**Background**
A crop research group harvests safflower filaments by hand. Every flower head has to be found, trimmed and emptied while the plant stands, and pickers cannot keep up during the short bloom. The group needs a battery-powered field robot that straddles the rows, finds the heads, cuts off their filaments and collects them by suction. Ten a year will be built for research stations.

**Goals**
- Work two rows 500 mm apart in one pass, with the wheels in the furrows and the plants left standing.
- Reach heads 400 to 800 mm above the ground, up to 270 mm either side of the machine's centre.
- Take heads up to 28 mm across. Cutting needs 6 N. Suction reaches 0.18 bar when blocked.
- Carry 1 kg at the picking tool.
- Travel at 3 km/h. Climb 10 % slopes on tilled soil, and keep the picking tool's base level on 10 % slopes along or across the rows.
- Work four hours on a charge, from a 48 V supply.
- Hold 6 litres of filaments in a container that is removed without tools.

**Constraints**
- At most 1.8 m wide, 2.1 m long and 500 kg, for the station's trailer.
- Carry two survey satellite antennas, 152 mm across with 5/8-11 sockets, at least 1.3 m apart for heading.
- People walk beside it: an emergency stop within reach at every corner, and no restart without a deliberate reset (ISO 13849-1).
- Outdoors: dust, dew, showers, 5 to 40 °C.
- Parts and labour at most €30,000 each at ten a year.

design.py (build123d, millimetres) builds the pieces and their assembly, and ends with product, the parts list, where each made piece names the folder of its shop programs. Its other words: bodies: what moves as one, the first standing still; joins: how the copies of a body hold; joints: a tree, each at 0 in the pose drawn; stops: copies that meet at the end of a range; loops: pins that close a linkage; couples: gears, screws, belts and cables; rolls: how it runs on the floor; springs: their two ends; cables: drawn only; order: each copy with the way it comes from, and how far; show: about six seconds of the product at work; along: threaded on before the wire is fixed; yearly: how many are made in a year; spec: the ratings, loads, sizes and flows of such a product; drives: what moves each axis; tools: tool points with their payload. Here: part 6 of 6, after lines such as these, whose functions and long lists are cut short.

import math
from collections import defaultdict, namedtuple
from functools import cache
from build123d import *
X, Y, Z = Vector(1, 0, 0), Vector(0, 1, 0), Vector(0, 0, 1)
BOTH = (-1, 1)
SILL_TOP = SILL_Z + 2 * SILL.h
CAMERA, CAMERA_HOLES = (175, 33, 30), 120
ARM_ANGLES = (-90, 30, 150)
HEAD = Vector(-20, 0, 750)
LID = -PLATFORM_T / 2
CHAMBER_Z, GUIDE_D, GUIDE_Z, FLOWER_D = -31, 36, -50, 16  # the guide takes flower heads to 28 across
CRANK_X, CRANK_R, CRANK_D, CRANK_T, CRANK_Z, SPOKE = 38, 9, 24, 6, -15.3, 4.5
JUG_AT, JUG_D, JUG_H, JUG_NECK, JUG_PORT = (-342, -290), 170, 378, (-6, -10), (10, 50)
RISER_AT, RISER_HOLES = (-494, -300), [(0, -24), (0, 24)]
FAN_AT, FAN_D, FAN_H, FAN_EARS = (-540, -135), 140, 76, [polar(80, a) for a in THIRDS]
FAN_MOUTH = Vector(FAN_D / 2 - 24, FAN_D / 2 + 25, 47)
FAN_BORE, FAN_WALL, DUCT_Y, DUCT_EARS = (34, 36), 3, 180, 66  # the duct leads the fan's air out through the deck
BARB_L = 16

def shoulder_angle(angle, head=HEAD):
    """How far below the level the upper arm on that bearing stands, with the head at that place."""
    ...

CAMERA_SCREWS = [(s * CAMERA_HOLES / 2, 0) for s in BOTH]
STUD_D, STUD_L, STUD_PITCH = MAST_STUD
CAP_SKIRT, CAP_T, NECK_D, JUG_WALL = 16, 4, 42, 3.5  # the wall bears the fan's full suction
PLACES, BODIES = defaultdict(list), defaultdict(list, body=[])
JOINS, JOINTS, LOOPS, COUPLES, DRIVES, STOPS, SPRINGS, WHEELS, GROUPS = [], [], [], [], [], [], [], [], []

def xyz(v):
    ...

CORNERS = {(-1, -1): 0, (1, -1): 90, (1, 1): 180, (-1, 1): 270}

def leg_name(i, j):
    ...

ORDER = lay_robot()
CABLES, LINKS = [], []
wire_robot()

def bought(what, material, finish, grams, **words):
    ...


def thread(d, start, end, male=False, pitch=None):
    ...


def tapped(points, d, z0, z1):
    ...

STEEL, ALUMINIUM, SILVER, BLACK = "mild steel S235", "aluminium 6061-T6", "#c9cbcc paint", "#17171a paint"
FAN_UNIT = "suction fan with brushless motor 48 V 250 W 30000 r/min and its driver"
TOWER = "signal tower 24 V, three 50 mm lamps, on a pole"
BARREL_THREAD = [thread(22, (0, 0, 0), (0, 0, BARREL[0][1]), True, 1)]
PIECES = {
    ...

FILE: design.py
    "Picking camera": bought("stereo camera 5 V, USB 3, 110 x 70 degrees, back mount", ALUMINIUM, "black paint", 166, threads=[thread(3, (x, CAMERA[1] / 2, 0), (x, CAMERA[1] / 2 - 7, 0)) for x, _ in CAMERA_SCREWS]),
    "Navigation camera": bought("stereo camera 5 V, USB 3, 110 x 70 degrees, foot mount", ALUMINIUM, "black paint", 166, threads=tapped(CAMERA_SCREWS, 3, -CAMERA[2] / 2, 7 - CAMERA[2] / 2)),
    "Antenna": bought("survey satellite antenna, 152 across, 5/8-11", "ASA", "#e6e4de plastic", 400, threads=[thread(STUD_D, (0, 0, 0), (0, 0, STUD_L + 2), pitch=STUD_PITCH)]),
    "Socket cap": bought("dust cap for a TNC socket, on its tether", "rubber EPDM", "black rubber", 2),
    "Radio antenna": bought("UHF whip antenna", "stainless steel 304", "#55524e paint", 90),
    "Tower pole": bought(TOWER, "aluminium 6063-T6", "aluminium", 160),
    "Tower base": bought(TOWER, "ABS", "black plastic", 60),
    "Tower ring": bought(TOWER, "ABS", "black plastic", 12),
    **{f"{name} lens": bought(TOWER, "PC", f"{colour} plastic", 25) for name, colour in (("Green", "#12901c"), ("Amber", "#f08010"), ("Red", "#e01828"))},
    "Stop button": bought("emergency stop head 22 mm, 40 mushroom, twist release", "PA6", "#e8202c plastic", 30, threads=BARREL_THREAD),
    "Green button": bought("lit push button head 22 mm, green", "PA6", "#0c9a50 plastic", 15, threads=BARREL_THREAD),
    "Yellow button": bought("push button head 22 mm, yellow, for the reset", "PA6", "#c89410 plastic", 15, threads=BARREL_THREAD),
    "Selector": bought("selector switch head 22 mm", "PA6", "black plastic", 18, threads=BARREL_THREAD),
    "Contact block": bought("two-pole switch contact block 24 V 6 A for a 22 mm head", "PC V0", "#f07818 plastic", 35, threads=[thread(22, (0, 0, 0), (0, 0, 12), pitch=1)]),
    "Ultrasonic sensor": bought("ultrasonic range sensor 12 V, RS232, M22", "ABS", "black plastic", 25, threads=[thread(22, (0, 0, 0), (0, 0, -22), True, 1)]),
    "Jug": bought("heavy-wall vacuum jug 7 l with two screw necks and a handle", "HDPE", "#eadcc0 plastic", 760, threads=[thread(NECK_D, (*at, JUG_H), (*at, JUG_H - CAP_SKIRT), True, 3) for at in (JUG_NECK, JUG_PORT)]),
    "Jug cap": bought("screw cap 42 with liner and a swivel hose tail 25", "PP", "grey plastic", 18, threads=[thread(NECK_D, (0, 0, -CAP_SKIRT), (0, 0, 0), pitch=3)]),
    "Screen": bought("flanged mesh filter candle 33 x 220", "stainless steel 304", "stainless steel", 45),
    "Fan": bought(FAN_UNIT, "PA6-GF30", "#1f9aa5 plastic", 1100),
    "Fan impeller": bought(FAN_UNIT, ALUMINIUM, "aluminium", 90),
    "Inlet hose": bought("suction hose, bore 25, short", "TPU", "#e8e2cf plastic", 120),
    "Fan hose": bought("suction hose, bore 25, long", "TPU", "#e8e2cf plastic", 155),
    "Battery": bought("lithium iron phosphate battery 48 V 86 Ah with protection (BMS), thermistor, and covered terminals, two handles and a foot on its front", "steel DC01", "#5a2338 paint", 40000),
}


def reach(x, y, z):
    """The shoulders' moves that bring the head to that place."""
    return {f"shoulder {k}": round(shoulder_angle(a, Vector(x, y, z)) - shoulder_angle(a), 1) for k, a in enumerate(ARM_ANGLES, 1)}


def lifts(one, other):
    """The two diagonal pairs of legs."""
    return {f"{leg_name(i, j)} lift": one if i == j else other for i, j in CORNERS}


def swivels(by):
    return {f"{leg_name(i, -1)} swivel": by for i in BOTH}


product = {
    "name": "Safflower filament picking robot",
    "yearly": 10,
    "pieces": PIECES,
    "bodies": dict(BODIES),
    "joins": JOINS,
    "joints": JOINTS,
    "stops": STOPS,
    "loops": LOOPS,
    "couples": COUPLES,
    "springs": SPRINGS,
    "drives": DRIVES,
    "tools": [{"on": "Shear chamber-1", "at": xyz(HEAD + Z * GUIDE_Z), "payload_kg": 1}],
    "rolls": {"along": [0, 1, 0], "wheels": WHEELS},
    # Rails
    #   48 V standby, 1 A: fused inside the pack, by its signal plug to the battery module alone; the selector switches the pack's output on through that module
    #   48 V 80 A: battery (86 Ah), main fuse, isolator (its key is under the deck) and filter, on 16 mm2 (red and black) to both fuse boxes
    #   48 V charging, 20 A: the socket has its own 25 A fuse on the battery's side of the isolator, so the pack charges with the key out and the machine dead (orange)
    #   48 V, not cut by a stop: fuse box 1 feeds the three converters (10, 5 and 3 A), by two-core cables (orange)
    #   48 V switched: two contactors in series and fuse box 2 feed two wheel drivers (30 A, 4 mm2), three arm drivers (15 A, 2.5 mm2) and the fan (7.5 A) (orange)
    #   24 V 15 A: its converter feeds the safety relay and the I/O, opto and A/D modules, and through the relay unit five stepper drivers (blue)
    #   12 V 10 A: its converter feeds both computers, switch, access point and receiver, and through the relay unit both controllers (yellow)
    #   5 V 10 A: its converter feeds the inertial unit and the slide controller (yellow)
    # Motors and sensors
    #   wheel servos: a wheel driver each; motor and brake by a 14 mm cable, encoder by an 8 mm cable
    #   arm servos: an arm driver each; motor and brake by a 7 mm cable, encoder by a 6 mm cable
    #   push rods: stepper drivers 1, 2, 4 and 5, which open the brakes and halt at the limit switches, by 7 mm cables; steps and enable from the levelling controller through the opto module
    #   draw-wire sensors: A/D module by 4 mm cables, then RS485 to the levelling controller; tilt sensor: its I2C plug, 4 mm
    #   camera slide: stepper driver 3, 6 mm; limit switches: slide controller, 4 mm; picking camera: vision computer, USB, 5 mm, through the energy chain
    #   knife motor and Hall switch: the picking controller's knife and Hall plugs, 3 mm along the third arm; fan speed: its fan plug, 4 mm
    #   load cells: I/O module, 4 mm, over a slip ring at each caster; green buttons, tower and loudspeaker: I/O module, 4 and 5 mm
    #   navigation camera (USB, 5 mm) and ultrasonic sensors (RS232, 4 mm): computer; the three antennas: receiver, coaxial, through the grommets
    #   CAN (purple): computer, I/O module with a short stub to each controller, arm drivers, wheel drivers, battery module, inertial unit; only the two ends are terminated
    # Stops: five mushroom buttons and the charging socket's interlock in series, two channels in a 4 mm cable, to the safety relay. It takes the torque off the five servo drivers (blue, 4 mm),
    #   and drops both contactors and the relay unit, which cuts the servos, the steppers, both controllers, the knife and the fan and lets the brakes close; the computers stay on.
    #   Releasing a mushroom, pulling the charger or switching on starts nothing. The relay resets only when the yellow button on the console is pressed and let go
    #   (monitored manual reset, ISO 13849-1; 4 mm), with the loop closed and the contactors' mirror contacts showing both open (5 mm).
    #   Then the first closes, the precharge unit fills the drivers through 22 ohm across the second (2.5 A at most), and lets that one close.
    #   The controllers wake with their outputs off; the relay's signal contact tells the I/O module (grey, 4 mm), and motion waits for the green start button.
    "cables": CABLES,
    "order": ORDER,
    "show": [
        {"move": {"roll": 220, **swivels(12), **lifts(-45, 0)}, "seconds": 0.7},
        {"move": {"roll": 440, **swivels(-12), **lifts(0, -45)}, "seconds": 0.7},
        {"move": {"roll": 600, **swivels(0), **lifts(0, 0)}, "seconds": 0.5},
        {"move": {"camera slide": 440, **reach(220, 120, 800)}, "seconds": 0.8},
        {"move": reach(220, 120, 620), "seconds": 0.4},
        {"move": {"crank": 360, "fan": 1440}, "seconds": 0.4},
        {"move": {"camera slide": 200, **reach(0, 0, 820)}, "seconds": 0.5},
        {"move": {"camera slide": -80, **reach(-220, -140, 760)}, "seconds": 0.5},
        {"move": reach(-220, -140, 560), "seconds": 0.4},
        {"move": {"crank": 720, "fan": 2880}, "seconds": 0.4},
        {"move": {"camera slide": 0, **reach(*HEAD)}, "seconds": 0.8},
    ],
    "spec": {
        "grams": 360000,
        "volts": 48,
        "work": [{"drive": "crank", "by": "motor", "out": "knife", "travel": 2 * CRANK_R, "newtons": 6, "rated": 100}],
        "flows": [  # suction, at most what the fan draws when blocked; the moving hose joins the two
            {"of": "air", "bar": 0.18, "in": xyz(HEAD + Z * (GUIDE_Z + 2)), "out": xyz(HEAD + Z * (BARB_L - LID)), "bore": 14},
            {"of": "air", "bar": 0.18, "in": [*RISER_AT, SILL_TOP - BARB_L], "out": [FAN_AT[0] + FAN_MOUTH.X, FAN_AT[1] + DUCT_Y, SILL_TOP + 2], "bore": 5},
        ],
    },
}
